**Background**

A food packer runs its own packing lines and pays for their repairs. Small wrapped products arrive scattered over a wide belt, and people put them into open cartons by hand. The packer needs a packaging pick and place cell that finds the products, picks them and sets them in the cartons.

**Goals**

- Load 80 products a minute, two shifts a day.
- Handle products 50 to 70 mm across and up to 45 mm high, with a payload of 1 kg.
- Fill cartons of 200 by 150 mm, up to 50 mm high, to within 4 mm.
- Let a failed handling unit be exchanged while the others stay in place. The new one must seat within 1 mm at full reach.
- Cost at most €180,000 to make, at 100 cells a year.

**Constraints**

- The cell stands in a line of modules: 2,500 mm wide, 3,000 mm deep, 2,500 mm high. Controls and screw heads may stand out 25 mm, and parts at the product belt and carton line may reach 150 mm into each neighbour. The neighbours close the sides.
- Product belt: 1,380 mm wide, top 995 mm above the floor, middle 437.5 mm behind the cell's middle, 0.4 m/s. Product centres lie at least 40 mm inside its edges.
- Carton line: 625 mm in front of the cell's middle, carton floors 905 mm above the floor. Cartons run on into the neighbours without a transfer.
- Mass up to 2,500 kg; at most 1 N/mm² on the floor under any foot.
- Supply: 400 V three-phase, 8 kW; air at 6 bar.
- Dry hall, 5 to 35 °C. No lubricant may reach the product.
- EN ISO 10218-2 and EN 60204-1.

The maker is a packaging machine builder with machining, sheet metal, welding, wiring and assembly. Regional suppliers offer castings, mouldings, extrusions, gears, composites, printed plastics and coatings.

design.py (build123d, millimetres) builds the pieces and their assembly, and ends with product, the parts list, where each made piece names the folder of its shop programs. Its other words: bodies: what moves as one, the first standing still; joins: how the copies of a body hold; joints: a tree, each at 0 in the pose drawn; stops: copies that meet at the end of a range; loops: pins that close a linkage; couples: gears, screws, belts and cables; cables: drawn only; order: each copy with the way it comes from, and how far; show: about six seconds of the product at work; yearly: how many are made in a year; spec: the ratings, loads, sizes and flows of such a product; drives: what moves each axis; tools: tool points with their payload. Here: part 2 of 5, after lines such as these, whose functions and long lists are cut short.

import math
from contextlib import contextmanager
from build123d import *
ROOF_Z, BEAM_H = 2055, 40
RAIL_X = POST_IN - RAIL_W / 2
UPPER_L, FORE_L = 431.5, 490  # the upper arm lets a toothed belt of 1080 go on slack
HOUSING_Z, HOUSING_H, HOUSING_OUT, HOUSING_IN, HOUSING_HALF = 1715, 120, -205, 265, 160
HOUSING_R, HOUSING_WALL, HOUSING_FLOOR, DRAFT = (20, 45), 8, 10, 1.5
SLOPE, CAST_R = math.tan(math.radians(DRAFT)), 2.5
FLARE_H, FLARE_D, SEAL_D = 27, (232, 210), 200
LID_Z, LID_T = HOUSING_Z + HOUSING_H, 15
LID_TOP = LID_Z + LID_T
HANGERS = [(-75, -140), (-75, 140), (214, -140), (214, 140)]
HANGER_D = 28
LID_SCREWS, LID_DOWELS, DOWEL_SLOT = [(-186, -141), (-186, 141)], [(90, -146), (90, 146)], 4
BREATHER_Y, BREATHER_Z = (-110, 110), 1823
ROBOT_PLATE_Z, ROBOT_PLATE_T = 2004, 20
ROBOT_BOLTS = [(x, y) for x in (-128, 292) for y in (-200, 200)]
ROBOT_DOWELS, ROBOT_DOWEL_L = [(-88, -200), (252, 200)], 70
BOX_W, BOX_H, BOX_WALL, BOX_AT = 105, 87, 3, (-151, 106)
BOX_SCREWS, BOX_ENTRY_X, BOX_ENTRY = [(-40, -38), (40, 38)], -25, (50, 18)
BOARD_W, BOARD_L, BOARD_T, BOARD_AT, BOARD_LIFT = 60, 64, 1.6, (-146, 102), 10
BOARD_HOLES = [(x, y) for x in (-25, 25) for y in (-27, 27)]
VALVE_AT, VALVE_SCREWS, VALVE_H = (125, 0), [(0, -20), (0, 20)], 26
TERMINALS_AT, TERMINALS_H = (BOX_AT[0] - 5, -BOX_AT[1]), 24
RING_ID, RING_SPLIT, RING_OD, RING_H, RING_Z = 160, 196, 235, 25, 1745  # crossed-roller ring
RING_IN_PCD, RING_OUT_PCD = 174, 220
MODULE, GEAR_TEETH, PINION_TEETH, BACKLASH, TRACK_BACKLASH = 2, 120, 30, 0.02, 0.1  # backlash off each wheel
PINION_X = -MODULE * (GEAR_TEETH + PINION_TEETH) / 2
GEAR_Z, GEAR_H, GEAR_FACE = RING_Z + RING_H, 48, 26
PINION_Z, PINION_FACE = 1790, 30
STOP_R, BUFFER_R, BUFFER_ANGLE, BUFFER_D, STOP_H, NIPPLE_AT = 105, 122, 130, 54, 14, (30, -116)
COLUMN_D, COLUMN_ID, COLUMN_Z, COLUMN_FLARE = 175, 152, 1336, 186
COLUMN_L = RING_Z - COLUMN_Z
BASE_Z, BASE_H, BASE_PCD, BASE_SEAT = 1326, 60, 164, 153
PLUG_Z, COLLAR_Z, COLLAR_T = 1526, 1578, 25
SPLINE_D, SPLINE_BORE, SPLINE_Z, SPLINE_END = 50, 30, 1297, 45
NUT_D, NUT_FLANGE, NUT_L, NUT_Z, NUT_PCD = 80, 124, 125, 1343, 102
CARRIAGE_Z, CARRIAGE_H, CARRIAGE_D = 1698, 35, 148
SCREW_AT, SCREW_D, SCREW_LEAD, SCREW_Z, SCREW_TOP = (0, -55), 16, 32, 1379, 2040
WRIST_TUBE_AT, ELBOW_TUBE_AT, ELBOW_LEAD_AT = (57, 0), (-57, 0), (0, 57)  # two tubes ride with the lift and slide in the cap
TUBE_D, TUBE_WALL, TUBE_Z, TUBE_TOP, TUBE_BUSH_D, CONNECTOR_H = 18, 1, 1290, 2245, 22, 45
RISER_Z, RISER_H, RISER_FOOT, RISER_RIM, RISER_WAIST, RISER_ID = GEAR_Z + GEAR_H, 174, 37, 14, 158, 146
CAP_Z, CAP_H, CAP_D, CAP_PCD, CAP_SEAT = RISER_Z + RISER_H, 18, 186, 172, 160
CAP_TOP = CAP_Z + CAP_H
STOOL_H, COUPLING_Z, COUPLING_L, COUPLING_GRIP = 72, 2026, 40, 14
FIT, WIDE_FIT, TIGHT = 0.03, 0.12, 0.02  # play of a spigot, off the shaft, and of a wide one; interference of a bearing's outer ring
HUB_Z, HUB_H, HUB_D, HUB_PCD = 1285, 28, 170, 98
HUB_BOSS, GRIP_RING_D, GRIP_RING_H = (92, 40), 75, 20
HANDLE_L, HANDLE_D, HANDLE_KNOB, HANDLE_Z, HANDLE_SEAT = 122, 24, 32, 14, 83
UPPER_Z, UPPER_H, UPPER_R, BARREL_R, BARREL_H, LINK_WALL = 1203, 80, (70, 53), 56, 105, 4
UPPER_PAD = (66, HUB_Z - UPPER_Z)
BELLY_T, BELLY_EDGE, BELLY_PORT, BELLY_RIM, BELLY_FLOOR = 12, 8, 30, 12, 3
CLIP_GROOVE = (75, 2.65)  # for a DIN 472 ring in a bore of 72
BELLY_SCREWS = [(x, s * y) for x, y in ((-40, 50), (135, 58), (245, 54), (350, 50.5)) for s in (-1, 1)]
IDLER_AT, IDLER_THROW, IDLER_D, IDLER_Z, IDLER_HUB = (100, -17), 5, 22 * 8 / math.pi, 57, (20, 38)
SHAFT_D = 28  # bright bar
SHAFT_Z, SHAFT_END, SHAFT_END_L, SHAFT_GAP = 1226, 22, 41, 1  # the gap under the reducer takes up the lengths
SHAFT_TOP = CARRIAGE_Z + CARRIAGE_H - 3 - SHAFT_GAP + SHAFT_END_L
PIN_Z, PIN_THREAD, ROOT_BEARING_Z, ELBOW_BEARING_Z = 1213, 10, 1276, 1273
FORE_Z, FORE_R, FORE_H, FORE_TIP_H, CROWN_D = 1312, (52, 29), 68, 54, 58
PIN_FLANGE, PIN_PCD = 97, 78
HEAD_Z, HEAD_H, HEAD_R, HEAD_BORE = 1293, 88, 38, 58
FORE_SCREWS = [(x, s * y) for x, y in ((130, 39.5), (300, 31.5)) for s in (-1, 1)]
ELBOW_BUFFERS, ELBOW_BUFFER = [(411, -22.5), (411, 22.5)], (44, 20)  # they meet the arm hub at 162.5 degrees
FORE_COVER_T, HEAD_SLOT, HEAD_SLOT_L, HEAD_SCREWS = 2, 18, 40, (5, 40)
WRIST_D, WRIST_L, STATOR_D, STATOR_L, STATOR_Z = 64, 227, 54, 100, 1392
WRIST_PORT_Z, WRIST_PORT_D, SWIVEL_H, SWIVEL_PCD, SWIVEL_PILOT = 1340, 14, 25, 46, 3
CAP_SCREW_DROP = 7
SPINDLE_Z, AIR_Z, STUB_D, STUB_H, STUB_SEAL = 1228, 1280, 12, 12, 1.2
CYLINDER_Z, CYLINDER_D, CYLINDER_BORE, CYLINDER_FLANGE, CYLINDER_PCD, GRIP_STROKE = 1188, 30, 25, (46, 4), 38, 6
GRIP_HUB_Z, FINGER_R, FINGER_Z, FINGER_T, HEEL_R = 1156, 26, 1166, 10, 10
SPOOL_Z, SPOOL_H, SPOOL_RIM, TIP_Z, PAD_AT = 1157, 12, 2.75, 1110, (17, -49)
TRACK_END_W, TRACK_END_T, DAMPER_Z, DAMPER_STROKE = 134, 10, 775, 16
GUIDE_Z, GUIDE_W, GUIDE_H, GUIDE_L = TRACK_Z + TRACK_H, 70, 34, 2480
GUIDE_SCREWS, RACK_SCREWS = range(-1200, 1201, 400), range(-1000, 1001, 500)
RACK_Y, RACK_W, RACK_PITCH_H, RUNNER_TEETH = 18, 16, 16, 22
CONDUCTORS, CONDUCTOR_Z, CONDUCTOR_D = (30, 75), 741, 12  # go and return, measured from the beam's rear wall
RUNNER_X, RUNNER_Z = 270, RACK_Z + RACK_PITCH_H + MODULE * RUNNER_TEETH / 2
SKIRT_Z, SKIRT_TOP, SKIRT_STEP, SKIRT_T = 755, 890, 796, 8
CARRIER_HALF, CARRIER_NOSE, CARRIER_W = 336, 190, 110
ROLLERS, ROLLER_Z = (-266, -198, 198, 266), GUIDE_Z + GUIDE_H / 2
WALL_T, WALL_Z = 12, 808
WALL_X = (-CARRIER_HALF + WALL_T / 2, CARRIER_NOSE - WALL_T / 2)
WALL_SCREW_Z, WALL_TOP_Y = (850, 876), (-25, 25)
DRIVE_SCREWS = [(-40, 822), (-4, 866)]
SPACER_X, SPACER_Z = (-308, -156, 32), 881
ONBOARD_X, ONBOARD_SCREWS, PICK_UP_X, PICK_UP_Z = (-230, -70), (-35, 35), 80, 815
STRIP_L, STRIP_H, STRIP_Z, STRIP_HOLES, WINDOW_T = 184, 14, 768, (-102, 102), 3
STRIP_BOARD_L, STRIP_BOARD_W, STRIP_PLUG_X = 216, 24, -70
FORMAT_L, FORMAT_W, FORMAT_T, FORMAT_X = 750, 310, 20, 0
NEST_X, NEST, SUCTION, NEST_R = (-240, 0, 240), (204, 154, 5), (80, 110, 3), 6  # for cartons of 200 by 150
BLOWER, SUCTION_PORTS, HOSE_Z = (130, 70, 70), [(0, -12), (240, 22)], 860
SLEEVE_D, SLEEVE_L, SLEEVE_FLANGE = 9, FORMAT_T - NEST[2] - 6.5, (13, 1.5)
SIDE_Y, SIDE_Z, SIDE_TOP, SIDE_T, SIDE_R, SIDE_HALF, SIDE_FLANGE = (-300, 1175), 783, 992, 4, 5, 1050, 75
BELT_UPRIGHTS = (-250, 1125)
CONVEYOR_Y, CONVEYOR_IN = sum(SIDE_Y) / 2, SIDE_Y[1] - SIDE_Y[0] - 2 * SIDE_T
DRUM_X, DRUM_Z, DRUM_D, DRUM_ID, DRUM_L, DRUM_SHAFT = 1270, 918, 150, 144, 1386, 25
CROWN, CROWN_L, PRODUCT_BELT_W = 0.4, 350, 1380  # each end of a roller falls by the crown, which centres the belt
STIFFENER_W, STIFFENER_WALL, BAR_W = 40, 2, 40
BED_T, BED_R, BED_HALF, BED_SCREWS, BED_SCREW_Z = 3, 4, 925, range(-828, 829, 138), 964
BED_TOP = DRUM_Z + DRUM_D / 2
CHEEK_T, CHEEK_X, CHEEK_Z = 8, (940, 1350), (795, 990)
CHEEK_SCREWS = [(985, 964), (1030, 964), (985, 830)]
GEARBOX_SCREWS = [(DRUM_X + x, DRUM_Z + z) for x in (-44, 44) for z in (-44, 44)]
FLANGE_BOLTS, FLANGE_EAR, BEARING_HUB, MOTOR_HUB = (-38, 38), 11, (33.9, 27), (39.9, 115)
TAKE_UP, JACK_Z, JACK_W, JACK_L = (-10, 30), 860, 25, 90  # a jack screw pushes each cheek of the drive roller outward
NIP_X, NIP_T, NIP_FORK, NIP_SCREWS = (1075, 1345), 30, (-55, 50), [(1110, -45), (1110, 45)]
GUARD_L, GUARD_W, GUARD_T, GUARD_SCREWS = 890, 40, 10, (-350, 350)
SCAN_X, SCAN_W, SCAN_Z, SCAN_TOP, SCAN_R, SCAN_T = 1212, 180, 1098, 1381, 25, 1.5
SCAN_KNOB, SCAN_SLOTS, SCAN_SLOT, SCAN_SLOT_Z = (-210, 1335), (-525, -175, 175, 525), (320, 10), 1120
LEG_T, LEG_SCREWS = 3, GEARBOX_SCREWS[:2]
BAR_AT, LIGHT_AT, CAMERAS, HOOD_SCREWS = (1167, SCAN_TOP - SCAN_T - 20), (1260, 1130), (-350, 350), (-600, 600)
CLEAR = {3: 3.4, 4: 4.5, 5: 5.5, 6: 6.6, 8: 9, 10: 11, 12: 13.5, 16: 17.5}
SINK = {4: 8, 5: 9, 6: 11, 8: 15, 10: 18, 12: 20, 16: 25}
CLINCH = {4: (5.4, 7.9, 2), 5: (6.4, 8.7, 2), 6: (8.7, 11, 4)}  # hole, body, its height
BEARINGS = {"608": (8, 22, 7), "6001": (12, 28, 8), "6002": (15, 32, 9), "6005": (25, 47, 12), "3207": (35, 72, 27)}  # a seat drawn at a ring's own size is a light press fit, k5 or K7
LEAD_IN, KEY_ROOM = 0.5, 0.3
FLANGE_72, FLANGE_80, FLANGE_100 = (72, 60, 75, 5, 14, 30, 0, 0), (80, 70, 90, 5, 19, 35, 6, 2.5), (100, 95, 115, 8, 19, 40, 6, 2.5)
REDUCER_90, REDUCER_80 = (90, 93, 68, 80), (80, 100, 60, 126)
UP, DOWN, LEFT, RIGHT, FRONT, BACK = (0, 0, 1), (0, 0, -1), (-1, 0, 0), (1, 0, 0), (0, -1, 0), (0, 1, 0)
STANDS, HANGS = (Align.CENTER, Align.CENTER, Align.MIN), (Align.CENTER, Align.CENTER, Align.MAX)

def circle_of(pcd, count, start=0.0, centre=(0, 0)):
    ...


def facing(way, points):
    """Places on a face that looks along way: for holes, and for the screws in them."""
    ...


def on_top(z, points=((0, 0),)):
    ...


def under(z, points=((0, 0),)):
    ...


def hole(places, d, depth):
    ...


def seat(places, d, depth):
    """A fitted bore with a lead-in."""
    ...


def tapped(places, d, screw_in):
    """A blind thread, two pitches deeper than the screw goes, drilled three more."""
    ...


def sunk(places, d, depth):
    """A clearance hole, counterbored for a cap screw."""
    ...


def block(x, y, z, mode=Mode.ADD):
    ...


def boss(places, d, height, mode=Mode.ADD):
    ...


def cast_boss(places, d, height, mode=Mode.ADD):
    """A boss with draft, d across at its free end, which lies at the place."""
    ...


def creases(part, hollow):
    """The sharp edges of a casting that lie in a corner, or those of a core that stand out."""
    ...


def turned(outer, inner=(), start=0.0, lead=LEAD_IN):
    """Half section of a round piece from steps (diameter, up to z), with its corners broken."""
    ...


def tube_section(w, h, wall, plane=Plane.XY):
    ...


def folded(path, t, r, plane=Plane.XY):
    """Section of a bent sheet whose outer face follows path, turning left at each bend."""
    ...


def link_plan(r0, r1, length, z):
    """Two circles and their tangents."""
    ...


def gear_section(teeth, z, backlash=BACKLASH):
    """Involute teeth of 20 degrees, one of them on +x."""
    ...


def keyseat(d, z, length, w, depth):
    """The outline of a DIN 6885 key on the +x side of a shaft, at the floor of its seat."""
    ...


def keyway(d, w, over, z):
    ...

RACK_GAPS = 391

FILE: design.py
def make_rack():
    pitch, slope = math.pi * MODULE, math.tan(math.radians(20))
    top, root = RACK_PITCH_H + MODULE, RACK_PITCH_H - 1.25 * MODULE
    wide, narrow = (pitch / 4 + TRACK_BACKLASH / 2 + (z - RACK_PITCH_H) * slope for z in (top, root))
    gaps = [p for k in range(-(RACK_GAPS // 2), RACK_GAPS // 2 + 1) for p in ((k * pitch - wide, top), (k * pitch - narrow, root), (k * pitch + narrow, root), (k * pitch + wide, top))]
    with BuildPart() as rack:
        with BuildSketch(Plane.XZ):
            Polygon((GUIDE_L / 2, 0), (GUIDE_L / 2, top), *gaps[::-1], (-GUIDE_L / 2, top), (-GUIDE_L / 2, 0), align=None)
        extrude(amount=RACK_W / 2, both=True)
        tapped(under(0, [(x, -3) for x in RACK_SCREWS]), 5, 6.5)
    return rack.part


# ---- Carrier: a skirt lies flat, its front face on z = 0 and its y the height over the floor less SKIRT_Z
SKIRT_SCREWS = [(x, z) for x in WALL_X for z in WALL_SCREW_Z] + [(x, SPACER_Z) for x in SPACER_X]


def make_skirt():
    arch = ROLLER_Z - SKIRT_Z
    with BuildPart() as skirt:
        with BuildSketch():
            Polygon((-CARRIER_HALF, 0), (CARRIER_HALF, 0), (CARRIER_HALF, SKIRT_STEP - SKIRT_Z), (CARRIER_NOSE, SKIRT_STEP - SKIRT_Z),
                    (CARRIER_NOSE, SKIRT_TOP - SKIRT_Z), (-CARRIER_HALF, SKIRT_TOP - SKIRT_Z), align=None)
            with Locations(*[(x, arch) for x in ROLLERS]):
                SlotArc(Edge.make_three_point_arc((-24, 2), (0, 17), (24, 2)), 6, mode=Mode.SUBTRACT)
        extrude(amount=-SKIRT_T)
        hole(on_top(0, [(x, arch) for x in ROLLERS]), 8, SKIRT_T)
        hole(on_top(0, [(x, z - SKIRT_Z) for x, z in SKIRT_SCREWS]), CLEAR[5], SKIRT_T)
    return skirt.part


def make_front_skirt():
    with BuildPart() as skirt:
        add(make_skirt())
        with BuildSketch():
            with Locations((0, STRIP_Z - SKIRT_Z)):
                SlotOverall(STRIP_L, STRIP_H)
        extrude(amount=-SKIRT_T, mode=Mode.SUBTRACT)
        hole(on_top(0, [(x, STRIP_Z - SKIRT_Z) for x in STRIP_HOLES]), 3, SKIRT_T)
    return skirt.part


def make_rear_skirt():
    with BuildPart() as skirt:
        add(make_skirt())
        hole(on_top(0, [(x + dx, WALL_SCREW_Z[0] - SKIRT_Z) for x in ONBOARD_X for dx in ONBOARD_SCREWS]), CLEAR[5], SKIRT_T)
        hole(on_top(0, [(PICK_UP_X + dx, PICK_UP_Z - SKIRT_Z) for dx in ONBOARD_SCREWS]), CLEAR[5], SKIRT_T)
        hole(on_top(0, [(PICK_UP_X, PICK_UP_Z - SKIRT_Z)]), 12, SKIRT_T)  # for the pick-up's lead
    return skirt.part


def make_carrier_wall():
    half, high = CARRIER_W / 2 - SKIRT_T, SKIRT_TOP - WALL_Z
    with BuildPart() as wall:
        Box(WALL_T, 2 * half, high, align=STANDS)
        for s in (-1, 1):
            tapped(facing((0, s, 0), [(0, s * half, z - WALL_Z) for z in WALL_SCREW_Z]), 5, 8)
        tapped(on_top(high, [(0, y) for y in WALL_TOP_Y]), 6, 10)
        hole(facing(RIGHT, [(WALL_T / 2, y, z - WALL_Z) for y, z in DRIVE_SCREWS]), 5, WALL_T)
        hole(facing(RIGHT, [(WALL_T / 2, 20, 30)]), 14, WALL_T)  # motor cable
        hole(facing(RIGHT, [(WALL_T / 2, SUCTION_PORTS[1][1], HOSE_Z - WALL_Z)]), 7, WALL_T)  # suction hose
    return wall.part


def make_format_plate():
    with BuildPart() as plate:
        with BuildSketch():
            RectangleRounded(FORMAT_L, FORMAT_W, 10)
        extrude(amount=FORMAT_T)
        screws = on_top(FORMAT_T, [(x - FORMAT_X, y) for x in WALL_X for y in WALL_TOP_Y])
        hole(screws, SLEEVE_FLANGE[0] + 1, FORMAT_T - SLEEVE_L + SLEEVE_FLANGE[1])
        hole(screws, SLEEVE_D, FORMAT_T)
        for top, (length, width, depth) in ((FORMAT_T, NEST), (FORMAT_T - NEST[2], SUCTION)):  # a nest's walls push the carton, and its bottom closes the suction pocket
            with BuildSketch(Plane.XY.offset(top)), Locations(*[(x, 0) for x in NEST_X]):
                RectangleRounded(length, width, NEST_R)
            extrude(amount=-depth, mode=Mode.SUBTRACT)
        hole(on_top(FORMAT_T, [(ONBOARD_X[0] - FORMAT_X, 0)]), 3, FORMAT_T)  # each pocket has a narrow port, so that an empty one spoils no other
        hole(on_top(FORMAT_T, SUCTION_PORTS), 5, FORMAT_T)
    return plate.part


def make_light_window():
    with BuildPart() as window:
        with BuildSketch():
            SlotOverall(STRIP_L - 0.3, STRIP_H - 0.3)
        extrude(amount=-WINDOW_T)
    return window.part


def make_light_strip_board():
    with BuildPart() as board:
        Box(STRIP_BOARD_L, STRIP_BOARD_W, BOARD_T, align=STANDS)
        hole(on_top(BOARD_T, [(x, 0) for x in STRIP_HOLES]), 3.2, BOARD_T)
    return board.part


def make_runner_pinion():
    with BuildPart() as pinion:
        extrude(gear_section(RUNNER_TEETH, 0, TRACK_BACKLASH), RACK_W, dir=UP)
        seat(on_top(RACK_W), 14, RACK_W)
        keyway(14, 5, 2, (0, RACK_W))
    return pinion.part


def make_track_roller():
    """The stud's shoulder on z = 0."""
    with BuildPart() as roller:
        with BuildSketch(Plane.XZ):
            Polygon((0, -SKIRT_T), (4, -SKIRT_T), (4, 0), (7, 0), (7, 12), (9, 12), (11, 18), (9, 24), (0, 24), align=None)
        revolve()
    return roller.part


def make_carrier_motor():
    """A right-angle servo gearmotor; the output's axis is y, through the origin."""
    wall, low, high = CARRIER_NOSE - RUNNER_X, 802 - RUNNER_Z, 886 - RUNNER_Z
    with BuildPart() as case:
        block((wall, CARRIER_HALF - RUNNER_X), (-52, 6), (low, high))
        chamfer(case.edges().filter_by(Axis.X), 4)
        screws = facing(RIGHT, [(CARRIER_HALF - RUNNER_X, y, z - RUNNER_Z) for y, z in DRIVE_SCREWS])
        hole(screws, CLEAR[5], CARRIER_HALF - CARRIER_NOSE)
        hole(screws, SINK[5], CARRIER_HALF - CARRIER_NOSE - 10)
        hole(facing(BACK, [(0, 6, 0)]), 20, 30)
        block((wall + 10, wall + 30), (6, 30), (4, 24))  # socket
    return case.part


RUNNER_END = RACK_Y + RACK_W / 2 - 0.5


def make_carrier_motor_shaft():
    with BuildPart() as shaft:
        revolve(turned([(19.9, RACK_Y - RACK_W / 2), (14 - FIT, RUNNER_END)], start=-23.9))
        block((0, 9), ((FIT - 5) / 2, (5 - FIT) / 2), (RACK_Y - RACK_W / 2, RUNNER_END - 1))
        hole(on_top(RUNNER_END), 5, 16)
    return shaft.part


def make_onboard_unit(length, width, high):
    """A unit that hangs on the rear skirt by two M5: its back on z = 0."""
    with BuildPart() as unit:
        Box(length, high, width, align=HANGS)
        chamfer(unit.edges().filter_by(Axis.Z), 4)
        hole(on_top(0, [(x, 0) for x in ONBOARD_SCREWS]), 5, 12)
    return unit.part


def make_vacuum_blower():
    with BuildPart() as blower:
        add(make_onboard_unit(*BLOWER))
        hole(facing(FRONT, [(0, -BLOWER[2] / 2, SKIRT_T - CARRIER_W / 2)]), 12, 15)  # inlet, under the first nest
    return blower.part


def make_pick_up():
    """It hangs outside the rear skirt, over both conductors: its back on z = 0, y up."""
    with BuildPart() as unit:
        block((-65, 65), (CONDUCTOR_Z + 17 - PICK_UP_Z, 19), (-sum(CONDUCTORS), 0))
        chamfer(unit.edges().filter_by(Axis.Z), 4)
        hole(on_top(0, [(x, 0) for x in ONBOARD_SCREWS]), 5, 12)
    return unit.part


def make_shock_absorber():
    return make_stepped([(10, -12), (4, 0), (14, 75)], start=-DAMPER_STROKE)


def make_skirt_spacer():
    length = CARRIER_W - 2 * SKIRT_T
    return make_stepped([(10, length)], [(5, 12), (4.2, length - 12), (5, length)])


# ---- Product belt: the front side's pieces, y = 0 at the side frame's outer face
SIDE_PATH = [(0, SIDE_TOP - SIDE_Z), (0, 0), (SIDE_FLANGE, 0)]
BED_PATH = [(CONVEYOR_IN / 2, -48), (CONVEYOR_IN / 2, 0), (-CONVEYOR_IN / 2, 0), (-CONVEYOR_IN / 2, -48)]
SCAN_PATH = [(SCAN_W / 2, 0), (SCAN_W / 2, SCAN_TOP - SCAN_Z), (-SCAN_W / 2, SCAN_TOP - SCAN_Z), (-SCAN_W / 2, 0)]
STIFFENER_L, DISC_T = CONVEYOR_IN - 30, 8
AXLE_L, STUB_L, DRIVE_STUB_L, DRUM_KEY_Z = CONVEYOR_IN - 20, 140, 266, -80
DRUM_START = (AXLE_L - DRUM_L) / 2
DISC_Z = (DRUM_START + 4, STUB_L - DISC_T - 6)  # along a stub
DRUM_PROFILE = [(DRUM_D / 2 - CROWN, 0), (DRUM_D / 2, CROWN_L), (DRUM_D / 2, DRUM_L - CROWN_L), (DRUM_D / 2 - CROWN, DRUM_L)]


def make_side_frame():
    with BuildPart() as frame:
        extrude(folded(SIDE_PATH, SIDE_T, SIDE_R, Plane.YZ), SIDE_HALF, both=True)
        hole(under(0, [(x, BELT_UPRIGHTS[0] - SIDE_Y[0]) for x in (-RAIL_X, RAIL_X)]), CLEAR[12], SIDE_T)
        hole(facing(FRONT, [(x, 0, BED_SCREW_Z - SIDE_Z) for x in BED_SCREWS]), CLEAR[6], SIDE_T)
        hole(facing(FRONT, [(s * x, 0, z - SIDE_Z) for s in (-1, 1) for x, z in CHEEK_SCREWS]), CLEAR[8], SIDE_T)
    return frame.part


def make_jack_block():
    with BuildPart() as jack:
        Box(JACK_W, JACK_W, JACK_W, align=STANDS)
        hole(facing(RIGHT, [(JACK_W / 2, 0, JACK_W / 2)]), 10, JACK_W)
    return jack.part


def make_jack_pad():
    with BuildPart() as pad:
        Box(JACK_W, JACK_W, JACK_W + SIDE_T, align=STANDS)
    return pad.part


def make_nut_plate():
    """Flat, round the roller's axis, as the cheek that it clamps."""
    spots = [(x - DRUM_X, z - DRUM_Z) for x, z in CHEEK_SCREWS]
    with BuildPart() as plate:
        with BuildSketch():
            Polygon(*sorted(spots), align=None)
            offset(amount=15)
        extrude(amount=CHEEK_T / 2, both=True)
        hole(on_top(CHEEK_T / 2, spots), 8, CHEEK_T)
    return plate.part


def make_nip_guard():
    """It fills the slot between cheek and roller, and guides the belt's edge: round the roller's axis, the cheek on z = 0."""
    length, (root, half) = NIP_X[1] - NIP_X[0], NIP_FORK
    with BuildPart() as guard:
        with BuildSketch() as outline:
            with Locations((sum(NIP_X) / 2 - DRUM_X, 0)):
                Rectangle(length, DRUM_D)
            with Locations((root + length / 2, 0)):
                Rectangle(length, 2 * half, mode=Mode.SUBTRACT)
            fillet(outline.vertices(), 8)
        extrude(amount=NIP_T)
        sunk(on_top(NIP_T, [(x - DRUM_X, y) for x, y in NIP_SCREWS]), 6, NIP_T)
    return guard.part


def make_roller_cheek():
    """Flat, round the roller's axis."""
    with BuildPart() as cheek:
        with BuildSketch():
            with Locations((sum(CHEEK_X) / 2 - DRUM_X, sum(CHEEK_Z) / 2 - DRUM_Z)):
                RectangleRounded(CHEEK_X[1] - CHEEK_X[0], CHEEK_Z[1] - CHEEK_Z[0], 10)
            Circle(16, mode=Mode.SUBTRACT)
            with Locations(*[(x - sum(TAKE_UP) / 2 - DRUM_X, z - DRUM_Z) for x, z in CHEEK_SCREWS]):
                SlotCenterToCenter(TAKE_UP[1] - TAKE_UP[0], CLEAR[8], mode=Mode.SUBTRACT)
        extrude(amount=CHEEK_T / 2, both=True)
        hole(on_top(CHEEK_T / 2, [(x - DRUM_X, z - DRUM_Z) for x, z in GEARBOX_SCREWS]), 8, CHEEK_T)
        hole(on_top(CHEEK_T / 2, [(x - DRUM_X, y) for x, y in NIP_SCREWS]), 6, CHEEK_T)
        hole(on_top(CHEEK_T / 2, [(0, z) for z in FLANGE_BOLTS]), CLEAR[8], CHEEK_T)
    return cheek.part


def make_belt_bed():
    with BuildPart() as bed:
        extrude(folded(BED_PATH, BED_T, BED_R, Plane.YZ), BED_HALF, both=True)
        for s in (-1, 1):
            hole(facing((0, s, 0), [(x, s * CONVEYOR_IN / 2, BED_SCREW_Z - BED_TOP) for x in BED_SCREWS]), CLINCH[6][0], BED_T)
        hole(on_top(0, [(x, 20 - CONVEYOR_IN / 2) for x in GUARD_SCREWS]), CLINCH[5][0], BED_T)
    return bed.part


def make_bed_stiffener():
    with BuildPart() as tube:
        extrude(tube_section(STIFFENER_W, STIFFENER_W, STIFFENER_WALL, Plane.XZ), STIFFENER_L / 2, both=True)
    return tube.part


def make_edge_guide():
    with BuildPart() as guide:
        Box(GUARD_L, GUARD_W, GUARD_T, align=STANDS)
        sunk(on_top(GUARD_T, [(x, 8) for x in GUARD_SCREWS]), 5, GUARD_T)
    return guide.part


def make_roller_tube():
    inner_disc = DISC_Z[1] + DISC_T / 2 - DRUM_START
    with BuildPart() as tube:
        with BuildSketch(Plane.XZ):
            Polygon(*DRUM_PROFILE, (DRUM_ID / 2, DRUM_L), (DRUM_ID / 2, 0), align=None)
        revolve()
        for way in (LEFT, RIGHT, FRONT, BACK):  # for the plug welds of the inner discs
            hole(facing(way, [(way[0] * DRUM_D / 2, way[1] * DRUM_D / 2, z) for z in (inner_disc, DRUM_L - inner_disc)]), 7, 5)
    return tube.part


def make_roller_disc():
    with BuildPart() as disc:
        revolve(turned([(DRUM_ID - 0.3, DISC_T)], [(DRUM_SHAFT + 0.2, DISC_T)], lead=0))
    return disc.part


def make_idle_shaft():
    """A stub: z = 0 beside the side frame, +z into the roller."""
    with BuildPart() as shaft:
        revolve(turned([(DRUM_SHAFT - FIT, STUB_L)], lead=1))
    return shaft.part


def make_drive_shaft():
    with BuildPart() as shaft:
        revolve(turned([(DRUM_SHAFT - FIT, STUB_L)], start=STUB_L - DRIVE_STUB_L, lead=1))
        extrude(keyseat(DRUM_SHAFT, DRUM_KEY_Z, 50, 8, 4), 5, mode=Mode.SUBTRACT)
    return shaft.part


def make_flange_bearing():
    with BuildPart() as housing:
        with BuildSketch():
            SlotOverall(95, 24, rotation=90)
            Circle(35.5)
        extrude(amount=FLANGE_EAR)
        Cylinder(30, 17.5, align=STANDS)
        hole(on_top(17.5), 34, 17.5)
        hole(on_top(FLANGE_EAR, [(0, y) for y in FLANGE_BOLTS]), 10, FLANGE_EAR)
    return housing.part


def make_belt_gearmotor():
    """The flange on z = 0; the motor hangs toward -y."""
    with BuildPart() as case:
        Box(110, 110, 10, align=STANDS)
        boss(on_top(10), 100, 95)
        block((-35, 35), (-90, 0), (20, 100))
        block((-45, 45), (-260, -90), (15, 105))
        block((-70, -45), (-230, -205), (48, 72))  # socket
        hole(under(0, [(0, y) for y in FLANGE_BOLTS]), 18, 6)
        hole(on_top(105), 40, 105)
        hole(on_top(10, [(x - DRUM_X, z - DRUM_Z) for x, z in GEARBOX_SCREWS]), CLEAR[8], 10)
    return case.part


def make_locking_hub(d, length, keyed=False):
    """A hub on a roller's shaft, with a set screw 5 from its far end."""
    with BuildPart() as hub:
        revolve(turned([(d, length)], [(DRUM_SHAFT, length)]))
        hole(facing(LEFT, [(-d / 2, 0, length - 5)]), 5, d / 2)
        if keyed:
            keyway(DRUM_SHAFT, 8, 3, (0, length))
    return hub.part


def make_scanner_hood():
    with BuildPart() as hood:
        extrude(folded(SCAN_PATH, SCAN_T, SCAN_R - SCAN_T, Plane.XZ), CONVEYOR_IN / 2, both=True)
        hole(on_top(SCAN_TOP - SCAN_Z, [(BAR_AT[0] - SCAN_X, y) for y in HOOD_SCREWS]), CLEAR[5], SCAN_T)
        hole(facing(LEFT, [(-SCAN_W / 2, SCAN_KNOB[0] - CONVEYOR_Y, SCAN_KNOB[1] - SCAN_Z)]), CLINCH[6][0], SCAN_T)
        with BuildSketch(Plane.YZ), Locations(*[(y, SCAN_SLOT_Z - SCAN_Z) for y in SCAN_SLOTS]):
            SlotOverall(*SCAN_SLOT)  # vents of the light bar
        extrude(amount=SCAN_W, both=True, mode=Mode.SUBTRACT)
    return hood.part


def make_scanner_leg():
    """Flat; y is the height over the hood's lower edge."""
    with BuildPart() as leg:
        with BuildSketch() as outline:
            with Locations((0, CHEEK_Z[0] - SCAN_Z)):
                Rectangle(SCAN_W, SCAN_TOP - CHEEK_Z[0], align=(Align.CENTER, Align.MIN))
            fillet(outline.vertices().group_by(Axis.Y)[-1], SCAN_R)
            with Locations((0, -31)), GridLocations(52, 0, 3, 1):
                RectangleRounded(36, 40, 4, mode=Mode.SUBTRACT)
        extrude(amount=LEG_T / 2, both=True)
        hole(on_top(LEG_T / 2, [(x - SCAN_X, z - SCAN_Z) for x, z in (*LEG_SCREWS, BAR_AT, LIGHT_AT)]), CLEAR[8], LEG_T)
        hole(on_top(LEG_T / 2, [(DRUM_X - SCAN_X, DRUM_Z + z - SCAN_Z) for z in FLANGE_BOLTS]), 17, LEG_T)
    return leg.part


def make_camera_bar():
    with BuildPart() as bar:
        Box(BAR_W, CONVEYOR_IN, BAR_W)
        for s in (-1, 1):
            tapped(facing((0, s, 0), [(0, s * CONVEYOR_IN / 2, 0)]), 8, 13)
        hole(facing(LEFT, [(-BAR_W / 2, y + dy, 0) for y in CAMERAS for dy in (-15, 15)]), CLEAR[5], BAR_W)
        tapped(on_top(BAR_W / 2, [(0, y) for y in HOOD_SCREWS]), 5, 8.5)
    return bar.part


def make_line_camera():
    with BuildPart() as camera:
        block((0, 60), (-30, 30), (-40, 15))
        boss(under(-40, [(30, 0)]), 44, 50)
        hole(facing(LEFT, [(0, y, 0) for y in (-15, 15)]), 5, 14)
    return camera.part


def make_light_bar():
    with BuildPart() as bar:
        Box(40, CONVEYOR_IN, 30)
        for s in (-1, 1):
            hole(facing((0, s, 0), [(0, s * CONVEYOR_IN / 2, 0)]), 8, 18)
    return bar.part


# ---- Drive head: the shoulder axis is z, +x points into the cell
def housing_plan(z, inset=0.0):
    with BuildSketch(Plane.XY.offset(z)) as plan:
        with Locations(((HOUSING_OUT + HOUSING_IN) / 2, 0)):
            Rectangle(HOUSING_IN - HOUSING_OUT - 2 * inset, 2 * (HOUSING_HALF - inset))
        fillet(plan.vertices().group_by(Axis.X)[0], HOUSING_R[0] - inset)
        fillet(plan.vertices().group_by(Axis.X)[-1], HOUSING_R[1] - inset)
    return plan.sketch


RING_SEAT, RING_SEAT_D = RING_Z - HOUSING_Z, RING_OD + WIDE_FIT


def make_housing_skin(stock=0.0):
    """The gear case from outside; stock lies on the faces that are machined."""
    with BuildPart() as skin:
        loft([housing_plan(0, HOUSING_H * SLOPE), housing_plan(HOUSING_H + stock, -stock * SLOPE)], ruled=True)
        fillet(skin.faces().sort_by(Axis.Z)[0].edges(), 4)
        Cone(FLARE_D[1] / 2, FLARE_D[0] / 2, FLARE_H, align=HANGS)
        fillet(creases(skin.part, hollow=True), CAST_R)
    return skin.part


def make_housing_room(stock=0.0):
    top, ring_top = HOUSING_H + stock, RING_SEAT + 6 + stock
    with BuildPart() as room:
        loft([housing_plan(HOUSING_FLOOR, HOUSING_WALL + (HOUSING_H - HOUSING_FLOOR) * SLOPE), housing_plan(top, HOUSING_WALL - stock * SLOPE)], ruled=True)
        fillet(room.faces().sort_by(Axis.Z)[0].edges(), 4)
        with BuildSketch(Plane.XY.offset(top)):  # pillars that grow out of the walls
            for spots, d, corner in ((HANGERS, 28, 0), (LID_SCREWS, 28, 1), (LID_DOWELS, 18, 0)):
                with Locations(*[(x - corner * d / 2, y + math.copysign(d / 2, y)) for x, y in spots]):
                    RectangleRounded(d + corner * d, 2 * d, 0.45 * d)
        extrude(amount=-top, taper=-DRAFT, mode=Mode.SUBTRACT)
        cast_boss(on_top(ring_top), RING_OD + 14, ring_top, Mode.SUBTRACT)
        fillet([e for e in creases(room.part, hollow=False) if e.center().Z < top - 1], CAST_R)
    return room.part


def make_drive_housing():
    with BuildPart() as case:
        add(make_housing_skin())
        add(make_housing_room(), mode=Mode.SUBTRACT)
        seat(on_top(RING_SEAT + 6), RING_SEAT_D, 6)
        hole(under(-FLARE_H), SEAL_D, FLARE_H + RING_SEAT)
        tapped(on_top(RING_SEAT, circle_of(RING_OUT_PCD, 8, 22.5)), 6, 11.5)
        tapped(on_top(HOUSING_H, HANGERS), 12, 20)
        tapped(on_top(HOUSING_H, LID_SCREWS), 8, 15)
        seat(on_top(HOUSING_H, LID_DOWELS), 8, 14)
        hole(on_top(HOUSING_H, LID_DOWELS), 7.8, 16)
        hole(facing(LEFT, [(HOUSING_OUT, y, BREATHER_Z - HOUSING_Z) for y in BREATHER_Y]), 10, HOUSING_WALL + 2)
    return case.part


BUFFERS = [circle_of(2 * BUFFER_R, 1, s * BUFFER_ANGLE)[0] for s in (-1, 1)]
BOX_THREADS = [(BOX_AT[0] + x, s * (BOX_AT[1] + y)) for s in (-1, 1) for x, y in BOX_SCREWS]
BOARD_THREADS = [(BOARD_AT[0] + x, BOARD_AT[1] + y) for x, y in BOARD_HOLES]
VALVE_THREADS, TERMINAL_THREADS = ([(at[0] + x, at[1] + y) for x, y in VALVE_SCREWS] for at in (VALVE_AT, TERMINALS_AT))


def make_housing_lid():
    with BuildPart() as lid:
        extrude(housing_plan(0), LID_T)
        hole(on_top(LID_T), CAP_D + 3, LID_T)
        seat(on_top(LID_T, [(PINION_X, 0)]), REDUCER_90[2], LID_T)
        hole(on_top(LID_T, circle_of(REDUCER_90[3], 4, 45, (PINION_X, 0))), CLEAR[6], LID_T)
        hole(on_top(LID_T, HANGERS), CLEAR[12], LID_T)
        hole(on_top(LID_T, LID_SCREWS), CLEAR[8], LID_T)
        hole(on_top(LID_T, LID_DOWELS[:1]), 8, LID_T)
        with BuildSketch(), Locations(LID_DOWELS[1]):
            SlotCenterToCenter(DOWEL_SLOT, 8, rotation=90)  # for the eccentric, which sets the lid's angle
        extrude(amount=LID_T, mode=Mode.SUBTRACT)
        hole(on_top(LID_T, BUFFERS), 16, LID_T)
        hole(on_top(LID_T, [NIPPLE_AT]), 6, LID_T)
        hole(on_top(LID_T, BOX_THREADS), 5, LID_T)
        hole(on_top(LID_T, VALVE_THREADS + TERMINAL_THREADS), 4, LID_T)
        tapped(on_top(LID_T, BOARD_THREADS), 3, 6)
    return lid.part


HANGER_L, HANGER_STUD = ROBOT_PLATE_Z - LID_TOP, LID_T + 20


def make_hanger_post():
    with BuildPart() as post:
        revolve(turned([(12, -4), (9.4, 0), (HANGER_D, HANGER_L)], start=-HANGER_STUD, lead=1))
        tapped(on_top(HANGER_L), 12, 20)
        hole(facing(RIGHT, [(HANGER_D / 2, 0, 20)]), 6, HANGER_D)  # for a tommy bar
    return post.part


def make_robot_plate():
    with BuildPart() as plate:
        with BuildSketch() as outline:
            with Locations((sum(x for x, _ in ROBOT_BOLTS) / 4, 0)):
                RectangleRounded(460, 440, 20)
            with Locations((-50, 0)):
                RectangleRounded(400, CAP_D + 16, 15, mode=Mode.SUBTRACT)  # motors, cap and valve come out upward through it
        extrude(amount=ROBOT_PLATE_T)
        hole(on_top(ROBOT_PLATE_T, BOX_THREADS[1::2]), 12, ROBOT_PLATE_T)  # to reach the terminal boxes' screws
        hole(on_top(ROBOT_PLATE_T, HANGERS + ROBOT_BOLTS), CLEAR[12], ROBOT_PLATE_T)
        seat(on_top(ROBOT_PLATE_T, ROBOT_DOWELS), 10 + FIT, ROBOT_PLATE_T)
    return plate.part


def make_plate_spacer():
    """Each is faced to suit the measured seat on the welded roof frame, which levels the arm."""
    high = ROOF_Z - ROBOT_PLATE_Z - ROBOT_PLATE_T
    with BuildPart() as spacer:
        revolve(turned([(25, high)], [(CLEAR[12], high)]))
    return spacer.part


def make_terminal_box():
    with BuildPart() as box:
        extrude(tube_section(BOX_W, BOX_W, BOX_WALL), BOX_H)
    return box.part


def make_terminal_lid():
    with BuildPart() as lid:
        with BuildSketch():
            RectangleRounded(BOX_W, BOX_W, 1.5 * BOX_WALL)
            with Locations((BOX_ENTRY_X, 0)):
                SlotOverall(*BOX_ENTRY, rotation=90, mode=Mode.SUBTRACT)
        extrude(amount=BOX_WALL)
        hole(on_top(BOX_WALL, BOX_SCREWS), CLEAR[5], BOX_WALL)
    return lid.part


def make_head_board():
    with BuildPart() as board:
        Box(BOARD_W, BOARD_L, BOARD_T, align=STANDS)
        hole(on_top(BOARD_T, BOARD_HOLES), 3.2, BOARD_T)
    return board.part


def make_ring_gear():
    with BuildPart() as gear:
        revolve(turned([(RING_ID - FIT, 0), (190, GEAR_H)], [(150, GEAR_H)], start=-5))
        extrude(gear_section(GEAR_TEETH, GEAR_H - GEAR_FACE), GEAR_FACE, dir=UP)
        seat(on_top(GEAR_H), 150, GEAR_H)
        sunk(on_top(GEAR_H, circle_of(RING_IN_PCD, 8, 22.5)), 6, GEAR_H)
        tapped(on_top(GEAR_H, circle_of(CAP_PCD, 4, 45)), 5, 8)
        hole(on_top(GEAR_H, [(STOP_R, 0)]), 16, GEAR_FACE)  # M16 for the stop bolt
    return gear.part


def make_pinion(stock=0.0):
    """stock: what is left in the bore for grinding."""
    with BuildPart() as pinion:
        extrude(gear_section(PINION_TEETH, 0), PINION_FACE, dir=UP)
        seat(on_top(PINION_FACE), 22 - 2 * stock, PINION_FACE)
        keyway(22, 6, 2.5, (0, PINION_FACE))
    return pinion.part


# ---- Column and lift
NUT_SCREWS = [circle_of(NUT_PCD, 1, a)[0] for a in (60, 120, 240, 300)]
BALL_NUT_SCREWS = [circle_of(42, 1, a, SCREW_AT)[0] for a in (30, 150, 210, 330)]
SUPPORT_SCREWS = circle_of(42, 4, 45, SCREW_AT)
STOOL_SCREWS, RISER_SCREWS = circle_of(FLANGE_72[2], 4, 45), circle_of(CAP_PCD, 4, 45)
CAP_SCREWS = [circle_of(CAP_PCD, 1, a)[0] for a in (30, 150, 210, 330)]
TUBES = [WRIST_TUBE_AT, ELBOW_TUBE_AT]


def make_column():
    with BuildPart() as column:
        revolve(turned([(COLUMN_D, COLUMN_L - 26), (COLUMN_FLARE, COLUMN_L), (RING_ID - FIT, COLUMN_L + 5)], [(BASE_SEAT, 10), (COLUMN_ID, COLUMN_L + 5)], lead=0.4))
        tapped(on_top(COLUMN_L, circle_of(RING_IN_PCD, 8, 22.5)), 6, 13.5)
        tapped(under(0, circle_of(BASE_PCD, 8, 22.5)), 5, 11.5)
        hole(facing(FRONT, [(0, -COLUMN_D / 2, PLUG_Z - COLUMN_Z)]), 16, 14)  # greasing port of the ball screw
    return column.part


def make_column_base():
    with BuildPart() as base:
        revolve(turned([(COLUMN_D, COLUMN_Z - BASE_Z), (BASE_SEAT - WIDE_FIT, 18), (150, BASE_H)], [(NUT_FLANGE + 2, NUT_Z + 20 - BASE_Z), (NUT_D, BASE_H)]))
        sunk(under(0, circle_of(BASE_PCD, 8, 22.5)), 5, COLUMN_Z - BASE_Z)
        hole(on_top(BASE_H, NUT_SCREWS), 8, BASE_H)
        hole(on_top(BASE_H, [WRIST_TUBE_AT]), TUBE_D + 1, BASE_H)
        seat(on_top(BASE_H, [SCREW_AT]), BEARINGS["608"][1] - TIGHT, BEARINGS["608"][2])
        hole(on_top(BASE_H, [SCREW_AT]), 16, 10)
    return base.part


def make_lift_carriage():
    with BuildPart() as carriage:
        revolve(turned([(CARRIAGE_D, CARRIAGE_H)], [(SPLINE_D, 8), (SPLINE_BORE, 21), (REDUCER_80[2], CARRIAGE_H)]))
        hole(on_top(21, circle_of(40, 4)), CLEAR[6], 13)
        tapped(on_top(CARRIAGE_H, circle_of(REDUCER_80[3], 4, 45)), 6, 15)
        seat(under(0, [SCREW_AT]), 32, CARRIAGE_H)
        tapped(under(0, BALL_NUT_SCREWS), 4, 10)
        hole(on_top(CARRIAGE_H, TUBES), TUBE_D + 0.1, CARRIAGE_H)
        hole(on_top(CARRIAGE_H, [ELBOW_LEAD_AT]), 14, CARRIAGE_H)
    return carriage.part


def make_cable_tube(foot):
    with BuildPart() as tube:
        revolve(turned([(TUBE_D, TUBE_TOP - foot)], [(TUBE_D - 2 * TUBE_WALL, TUBE_TOP - foot)], lead=0))
    return tube.part


def make_wrist_tube():
    return make_cable_tube(TUBE_Z)


def make_elbow_tube():
    return make_cable_tube(CARRIAGE_Z)


def make_column_riser():
    """It stands on the ring gear and gives the elbow motor room to rise."""
    with BuildPart() as riser:
        revolve(turned([(150 - WIDE_FIT, 0), (CAP_D, RISER_FOOT), (RISER_WAIST, RISER_H - RISER_RIM), (CAP_D, RISER_H), (CAP_SEAT - WIDE_FIT, RISER_H + 2.5)], [(RISER_ID, RISER_H + 2.5)], start=-4))
        hole(on_top(RISER_FOOT, RISER_SCREWS), CLEAR[5], RISER_FOOT)
        hole(on_top(RISER_H, RISER_SCREWS), SINK[5], RISER_RIM)  # for screw and key
        hole(on_top(RISER_H, CAP_SCREWS), 5, RISER_RIM)
    return riser.part


def make_column_cap():
    with BuildPart() as cap:
        revolve(turned([(CAP_D, CAP_H)], [(CAP_SEAT, 3), (0, CAP_H)]))
        hole(on_top(CAP_H, CAP_SCREWS), CLEAR[5], CAP_H)
        seat(on_top(CAP_H, [SCREW_AT]), 34, CAP_H)
        seat(on_top(CAP_H, TUBES), TUBE_BUSH_D, CAP_H)
        tapped(on_top(CAP_H, SUPPORT_SCREWS), 4, 6)
        tapped(on_top(CAP_H, [(SCREW_AT[0] + x, SCREW_AT[1] + y) for x, y in STOOL_SCREWS]), 5, 8)
    return cap.part

def make_motor_stool():
    """Round the ball screw; it is centred by the flange of the screw's support."""
    with BuildPart() as stool:
        with BuildSketch():
            RectangleRounded(FLANGE_72[0], FLANGE_72[0], 6)
        extrude(amount=STOOL_H)
        seat(on_top(STOOL_H), FLANGE_72[1], 4)
        hole(on_top(STOOL_H), 52 + FIT, STOOL_H)
        hole(on_top(STOOL_H, STOOL_SCREWS), CLEAR[5], STOOL_H)
        hubs = (COUPLING_Z + COUPLING_GRIP / 2, COUPLING_Z + COUPLING_L - COUPLING_GRIP / 2)
        hole(facing(FRONT, [(0, -FLANGE_72[0] / 2, z - CAP_TOP) for z in hubs]), 16, FLANGE_72[0] / 2)  # for the key of the coupling's screws
    return stool.part


COLLAR_D, COLLAR_LUG, COLLAR_LUG_W, COLLAR_SLIT = 197, 114, 32, 7.5


def make_reference_collar():
    with BuildPart() as collar:
        with BuildSketch() as outline:
            Circle(COLLAR_D / 2)
            with Locations((0, COLLAR_LUG - 20)):
                Rectangle(COLLAR_LUG_W, 40)
            fillet([v for v in outline.vertices() if 0 < v.Y < COLLAR_LUG], 4)
            Circle(COLUMN_D / 2, mode=Mode.SUBTRACT)
            with Locations((0, COLLAR_LUG - 20)):
                Rectangle(COLLAR_SLIT, 42, mode=Mode.SUBTRACT)
        extrude(amount=COLLAR_T)
        for way, d in ((LEFT, CLEAR[5]), (RIGHT, 5)):
            hole(facing(way, [(way[0] * COLLAR_LUG_W / 2, COLLAR_LUG - 7, COLLAR_T / 2)]), d, COLLAR_LUG_W / 2)
    return collar.part


def make_inner_shaft():
    top = SHAFT_TOP - SHAFT_Z
    with BuildPart() as shaft:
        revolve(turned([(25, ROOT_BEARING_Z + BEARINGS["6005"][2] - SHAFT_Z), (SHAFT_D, top - SHAFT_END_L), (SHAFT_END - FIT, top)]))
        tapped(under(0), 8, 16)
        extrude(keyseat(25, 22, 32, 8, 4), 5, mode=Mode.SUBTRACT)
        extrude(keyseat(SHAFT_END, top - SHAFT_END_L / 2, 36, 6, 3.5), 5, mode=Mode.SUBTRACT)
    return shaft.part


def make_arm_hub():
    with BuildPart() as hub:
        revolve(turned([(HUB_D, HUB_H), HUB_BOSS], [(GRIP_RING_D, SPLINE_Z + GRIP_RING_H - HUB_Z), (SPLINE_END + 0.1, HUB_BOSS[1])]))  # the boss stops on the spline's shoulder
        tapped(under(0, circle_of(HUB_PCD, 4, 45)), 8, 14)
        hole(on_top(HUB_H, [WRIST_TUBE_AT]), TUBE_D + 0.1, HUB_H)  # the tube clocks the hub
        hole(facing(LEFT, [(-HUB_D / 2, 0, HANDLE_Z)]), HANDLE_D + 1, HUB_D / 2 - HANDLE_SEAT)
        tapped(facing(LEFT, [(-HANDLE_SEAT, 0, HANDLE_Z)]), 12, 20)
    return hub.part


def make_teach_handle():
    with BuildPart() as handle:
        revolve(turned([(12, -4), (9.4, 0), (HANDLE_D, HANDLE_L - 30), (HANDLE_KNOB, HANDLE_L)], start=-20, lead=1))
    return handle.part


def upper_plan(z, inset):
    return link_plan(*(r - inset - z * SLOPE for r in UPPER_R), UPPER_L, z)


def make_upper_arm_skin(stock=0.0):
    """The rim lies on z = 0."""
    with BuildPart() as skin:
        loft([upper_plan(-stock, 0), upper_plan(UPPER_H - 10, 0), upper_plan(UPPER_H, 9)], ruled=True)
        cast_boss(on_top(BARREL_H + stock, [(UPPER_L, 0)]), 2 * (BARREL_R - (BARREL_H + stock) * SLOPE), BARREL_H + 2 * stock)
        cast_boss(on_top(UPPER_PAD[1] + 3 + stock), 2 * UPPER_R[0] - 8, 16 + stock)
        fillet(creases(skin.part, hollow=True), CAST_R)
    return skin.part


def make_upper_arm_room(stock=0.0):
    with BuildPart() as room:
        loft([upper_plan(-stock, LINK_WALL), upper_plan(UPPER_H - 12, LINK_WALL), upper_plan(UPPER_H - LINK_WALL, LINK_WALL + 7)], ruled=True)
        cast_boss(under(UPPER_PAD[0] - 2), 2 * UPPER_R[0] + 6, 30, Mode.SUBTRACT)
        cast_boss(under(ELBOW_BEARING_Z - UPPER_Z - 7, [(UPPER_L, 0)]), 2 * BARREL_R, 30, Mode.SUBTRACT)
        cast_boss(under(-stock, BELLY_SCREWS), 11, UPPER_H + stock, Mode.SUBTRACT)
        cast_boss(under(IDLER_Z - stock, [IDLER_AT]), IDLER_HUB[0], 30, Mode.SUBTRACT)
        fillet([e for e in creases(room.part, hollow=False) if e.bounding_box().size.Z > 20], CAST_R)
    return room.part


def make_upper_arm():
    elbow, bearing = [(UPPER_L, 0)], ELBOW_BEARING_Z - UPPER_Z
    with BuildPart() as arm:
        add(make_upper_arm_skin())
        add(make_upper_arm_room(), mode=Mode.SUBTRACT)
        hole(under(UPPER_PAD[0] - 2, circle_of(HUB_PCD, 4, 45)), SINK[8], 2)
        revolve(turned([(2 * UPPER_R[0], UPPER_PAD[1] + 3)], [(GRIP_RING_D - WIDE_FIT, UPPER_PAD[1] + 3)], UPPER_PAD[1], 0), mode=Mode.SUBTRACT)  # leaves the hub's spigot
        seat(on_top(UPPER_PAD[1] + 3), BEARINGS["6005"][1] - TIGHT, BEARINGS["6005"][2])
        hole(on_top(UPPER_PAD[1]), 41, 22)
        hole(on_top(UPPER_PAD[1], circle_of(HUB_PCD, 4, 45)), CLEAR[8], UPPER_PAD[1] - UPPER_PAD[0])
        hole(on_top(UPPER_PAD[1], [(WRIST_TUBE_AT[0] - 1, 0)]), 15, UPPER_PAD[1] - UPPER_PAD[0] + 2)
        seat(on_top(BARREL_H, elbow), BEARINGS["3207"][1], BARREL_H - bearing)
        hole(on_top(BARREL_H, elbow), 64, 45)
        boss(on_top(bearing + BEARINGS["3207"][2], elbow), *CLIP_GROOVE, Mode.SUBTRACT)
        tapped(under(0, BELLY_SCREWS), 4, 8.5)
        tapped(under(IDLER_Z, [IDLER_AT]), 8, 12)
    return arm.part


def make_belly_cover():
    """Its joint face on z = 0; it closes the upper arm's section."""
    with BuildPart() as cover:
        loft([link_plan(*(r - inset for r in UPPER_R), UPPER_L, z) for z, inset in ((-BELLY_T, BELLY_EDGE), (BELLY_EDGE - BELLY_T, 0), (0, 0))], ruled=True)
        extrude(link_plan(*(r - BELLY_RIM for r in UPPER_R), UPPER_L, 0), BELLY_FLOOR - BELLY_T, mode=Mode.SUBTRACT)
        sunk(under(-BELLY_T, BELLY_SCREWS), 4, BELLY_T)
        hole(under(-BELLY_T, [(0, 0), (UPPER_L, 0)]), BELLY_PORT, BELLY_FLOOR)
    return cover.part


def make_axis_cap():
    with BuildPart() as cap:
        revolve(turned([(32, -20), (42, 0), (BELLY_PORT + 0.06, 3)], [(0, -22), (24, 3)], start=-28, lead=0.8))
    return cap.part


def make_elbow_pin():
    bearing_top, flange = ELBOW_BEARING_Z + BEARINGS["3207"][2] - PIN_Z, FORE_Z + 1 - PIN_Z
    with BuildPart() as pin:
        revolve(turned([(30, PIN_THREAD), (27.7, PIN_THREAD + 3), (35, bearing_top), (45, flange), (PIN_FLANGE - FIT, flange + 9)], [(18, flange + 9)]))
        sunk(under(flange, circle_of(PIN_PCD, 4, 45)), 5, 9)
        extrude(keyseat(35, PIN_THREAD + 23, 32, 10, 5), 6, mode=Mode.SUBTRACT)
    return pin.part


HEAD_LOW = HEAD_Z - FORE_Z


def fore_plan(z, inset, at_elbow=0.0):
    return link_plan(FORE_R[0] - at_elbow - inset - z * SLOPE, FORE_R[1] - inset - z * SLOPE, FORE_L, z)


def fore_back(drop):
    """The back falls from the elbow to the head."""
    return Plane((50, 0, FORE_H - drop), z_dir=(FORE_H - FORE_TIP_H, 0, 400))


def make_forearm_skin(stock=0.0):
    """The rim lies on z = 0."""
    with BuildPart() as skin:
        loft([fore_plan(-stock, 0), fore_plan(44, 0), fore_plan(FORE_H, 16)], ruled=True)
        split(bisect_by=fore_back(0), keep=Keep.BOTTOM)
        cast_boss(on_top(HEAD_LOW + HEAD_H + stock), CROWN_D, 4 + stock)  # level with the head, as a datum
        with Locations((FORE_L, 0, -stock)):
            Cone(HEAD_R + stock * SLOPE, HEAD_R - (HEAD_LOW + HEAD_H + stock) * SLOPE, HEAD_LOW + HEAD_H + 2 * stock, align=STANDS)
            Cone(HEAD_R + (HEAD_LOW + stock) * SLOPE, HEAD_R + stock * SLOPE, -HEAD_LOW, align=HANGS)
    return skin.part


def make_forearm_room(stock=0.0):
    with BuildPart() as room:
        loft([fore_plan(-stock, LINK_WALL, 2), fore_plan(43, LINK_WALL, 2), fore_plan(FORE_H - LINK_WALL, LINK_WALL + 14)], ruled=True)
        split(bisect_by=fore_back(LINK_WALL), keep=Keep.BOTTOM)
        cast_boss(under(-stock, FORE_SCREWS), 11, FORE_H, Mode.SUBTRACT)
        cast_boss(under(-stock, ELBOW_BUFFERS), 22, FORE_H, Mode.SUBTRACT)
        cast_boss(under(7.5, circle_of(PIN_PCD + 5, 4, 45)), 16, FORE_H, Mode.SUBTRACT)
        cast_boss(under(-stock, [(FORE_L, 0)]), 2 * HEAD_R + 2, FORE_H, Mode.SUBTRACT)
    return room.part


def make_forearm():
    with BuildPart() as arm:
        add(make_forearm_skin())
        add(make_forearm_room(), mode=Mode.SUBTRACT)
        seat(on_top(HEAD_LOW + HEAD_H, [(FORE_L, 0)]), HEAD_BORE, HEAD_H)
        hole(under(0), PIN_FLANGE, 10)
        tapped(under(10, circle_of(PIN_PCD, 4, 45)), 5, 8.5)
        tapped(under(0, FORE_SCREWS), 4, 8)
        tapped(under(0, ELBOW_BUFFERS), 10, 18)
        hole(facing(RIGHT, [(FORE_L + HEAD_R, 0, z) for z in HEAD_SCREWS]), 6, HEAD_R)  # two set screws hold the wrist
        with BuildSketch(Plane.XY.offset(HEAD_LOW)):
            with Locations((FORE_L - HEAD_R + 3, 0)):
                SlotOverall(HEAD_SLOT_L, HEAD_SLOT)
        extrude(amount=WRIST_PORT_Z + HEAD_SLOT / 2 - HEAD_Z, mode=Mode.SUBTRACT)  # way for plug and hose
    return arm.part


def make_forearm_cover():
    with BuildPart() as cover:
        with BuildSketch():
            add(link_plan(*FORE_R, FORE_L, 0))
            with Locations((30, 0)):
                Rectangle(FORE_L - HEAD_R - 48, 120, align=(Align.MIN, Align.CENTER), mode=Mode.INTERSECT)
            Circle(PIN_FLANGE / 2 + 1, mode=Mode.SUBTRACT)
        extrude(amount=-FORE_COVER_T)
        hole(on_top(0, FORE_SCREWS), CLEAR[4], FORE_COVER_T)
        hole(on_top(0, ELBOW_BUFFERS), CLEAR[10], FORE_COVER_T)
    return cover.part


# ---- Wrist and gripper
def wrist_cap_screws(r):
    return [Rot(0, 0, 120 * k) * facing(RIGHT, [(r, 0, WRIST_L - CAP_SCREW_DROP)])[0] for k in range(3)]


def make_wrist_housing():
    with BuildPart() as housing:
        revolve(turned([(HEAD_BORE - 0.1, HEAD_H), (WRIST_D, WRIST_L)], [(26, WRIST_L)]))
        seat(under(0), BEARINGS["6002"][1], SWIVEL_PILOT + BEARINGS["6002"][2])
        seat(on_top(WRIST_L), STATOR_D, HEAD_Z + WRIST_L - STATOR_Z)
        hole(on_top(WRIST_L), 48, WRIST_L - 34)
        seat(on_top(34), 40, 18)  # for the encoder
        tapped(under(0, circle_of(SWIVEL_PCD, 3)), 4, 6)
        hole(facing(LEFT, [(-HEAD_BORE / 2, 0, WRIST_PORT_Z - HEAD_Z)]), WRIST_PORT_D, 8)
        hole(wrist_cap_screws(WRIST_D / 2), 4, 7)
    return housing.part


def make_wrist_cap():
    with BuildPart() as cap:
        revolve(turned([(STATOR_D - FIT, 0), (WRIST_D, 5), (16, 12)], [(BEARINGS["6001"][1] - TIGHT, -6), (21, -2), (0, 12)], start=-14))
    return cap.part


def make_swivel_ring():
    with BuildPart() as ring:
        top, step = SWIVEL_H + SWIVEL_PILOT, AIR_Z + 3.5 - HEAD_Z + SWIVEL_H  # the bore narrows over the port, so that the upper O-ring passes it untouched
        revolve(turned([(38, SWIVEL_H - 6), (56, SWIVEL_H), (BEARINGS["6002"][1] - FIT, top)], [(20.1, step), (18.1, top - 2), (27, top)], lead=0.4))
        hole(on_top(SWIVEL_H, circle_of(SWIVEL_PCD, 3)), CLEAR[4], 6)
        hole(facing(LEFT, [(-19, 0, AIR_Z - HEAD_Z + SWIVEL_H)]), 5, 10)
    return ring.part


SEAL_Z = (AIR_Z - 7, AIR_Z + 8)
SPINDLE_GROOVES = [(20, SEAL_Z[0], 2), (20, AIR_Z, 4), (18, SEAL_Z[1], 2)]  # the land below, height, width


def make_wrist_spindle():
    head = HEAD_Z - SPINDLE_Z
    grooves = [step for d, z, w in SPINDLE_GROOVES for step in ((d, z - w / 2 - SPINDLE_Z), (d - 2.3, z + w / 2 - SPINDLE_Z))]
    with BuildPart() as spindle:
        revolve(turned([(32, 16), *grooves, (18, head + SWIVEL_PILOT), (15, head + 34), (14.5, STATOR_Z + 5 - SPINDLE_Z), (13, head + WRIST_L - 14), (12, head + WRIST_L - 5)], lead=0))
        chamfer([spindle.edges().sort_by(Axis.Z)[k] for k in (0, -1)], LEAD_IN)
        seat(under(0), STUB_D, STUB_H + STUB_SEAL)
        hole(under(0), 4, AIR_Z + 3 - SPINDLE_Z)  # air passage
        hole(facing(BACK, [(0, 10, AIR_Z - SPINDLE_Z)]), 3, 10)
        hole(facing(RIGHT, [(16, 0, 7)]), 5, 11)
    return spindle.part


def make_gripper_hub():
    high, pivot = CYLINDER_Z - GRIP_HUB_Z, FINGER_Z - GRIP_HUB_Z
    with BuildPart() as hub:
        with BuildSketch(Plane.XZ):
            Polygon((-32, 0), (32, 0), (32, 16), (24, high), (-24, high), (-32, 16), align=None)
        lugs = extrude(amount=10, both=True)
        add(lugs, rotation=(0, 0, 90))
        Cylinder(19, high, align=STANDS)
        hole(under(0), 28, high - 10)
        hole(on_top(high), 16.2, 10)  # for the cylinder's pilot
        hole(on_top(high, circle_of(CYLINDER_PCD, 4)), 4, 7)  # for threaded inserts
        with PolarLocations(FINGER_R, 4):
            Box(26, FINGER_T + 0.6, pivot + 10, align=STANDS, mode=Mode.SUBTRACT)
            with Locations((0, 0, pivot)):
                Cylinder(1.5, 20, rotation=(90, 0, 0), mode=Mode.SUBTRACT)
    return hub.part


HEEL = (HEEL_R - FINGER_R, SPOOL_Z + SPOOL_H / 2 - FINGER_Z)


def make_gripper_finger():
    """Flat, round its pin; y is up."""
    tip = TIP_Z - FINGER_Z
    with BuildPart() as finger:
        with BuildSketch():
            with BuildLine():
                FilletPolyline((0, -6), (PAD_AT[0], -28), (PAD_AT[0], tip), (23, tip), (23, -20), (5, 3), radius=2.5, close=True)  # a straight back, for room in the carton
            make_face()
            Circle(6)
            with Locations(HEEL):
                Circle(3)
            Polygon((HEEL[0], HEEL[1] - 1.6), (0, -4), (0, 4), (HEEL[0], HEEL[1] + 1.6), align=None)
        extrude(amount=FINGER_T / 2, both=True)
        hole(on_top(FINGER_T / 2), 3.4, FINGER_T)
        hole(facing(LEFT, [(*PAD_AT, 0)]), 3, 10)  # for a grip pad
    return finger.part


def make_gripper_spool():
    with BuildPart() as spool:
        revolve(turned([(26, SPOOL_RIM), (12, SPOOL_H - SPOOL_RIM), (26, SPOOL_H)], [(CLEAR[4], SPOOL_H)], lead=0))
    return spool.part


# ---- Bought units, drawn by their outer sizes
def make_ring(inner, outer, high, lead=0.0):
    with BuildPart() as ring:
        revolve(turned([(outer, high)], [(inner, high)], lead=lead))
    return ring.part


def make_stepped(outer, inner=(), start=0.0):
    with BuildPart() as piece:
        revolve(turned(outer, inner, start, 0))
    return piece.part


def make_block(length, width, high):
    with BuildPart() as piece:
        Box(length, width, high, align=STANDS)
    return piece.part


def make_bearing_ring(name, outer):
    bore, outside, width = BEARINGS[name]
    race = bore + 0.32 * (outside - bore)
    return make_ring(race + 0.1, outside, width) if outer else make_ring(bore, race, width)


def make_crossed_roller_ring(outer):
    with BuildPart() as ring:
        add(make_ring(RING_SPLIT + 0.1, RING_OD, RING_H) if outer else make_ring(RING_ID, RING_SPLIT, RING_H))
        if outer:
            sunk(on_top(RING_H, circle_of(RING_OUT_PCD, 8, 22.5)), 6, RING_H)
        else:
            hole(on_top(RING_H, circle_of(RING_IN_PCD, 8, 22.5)), CLEAR[6], RING_H)
    return ring.part
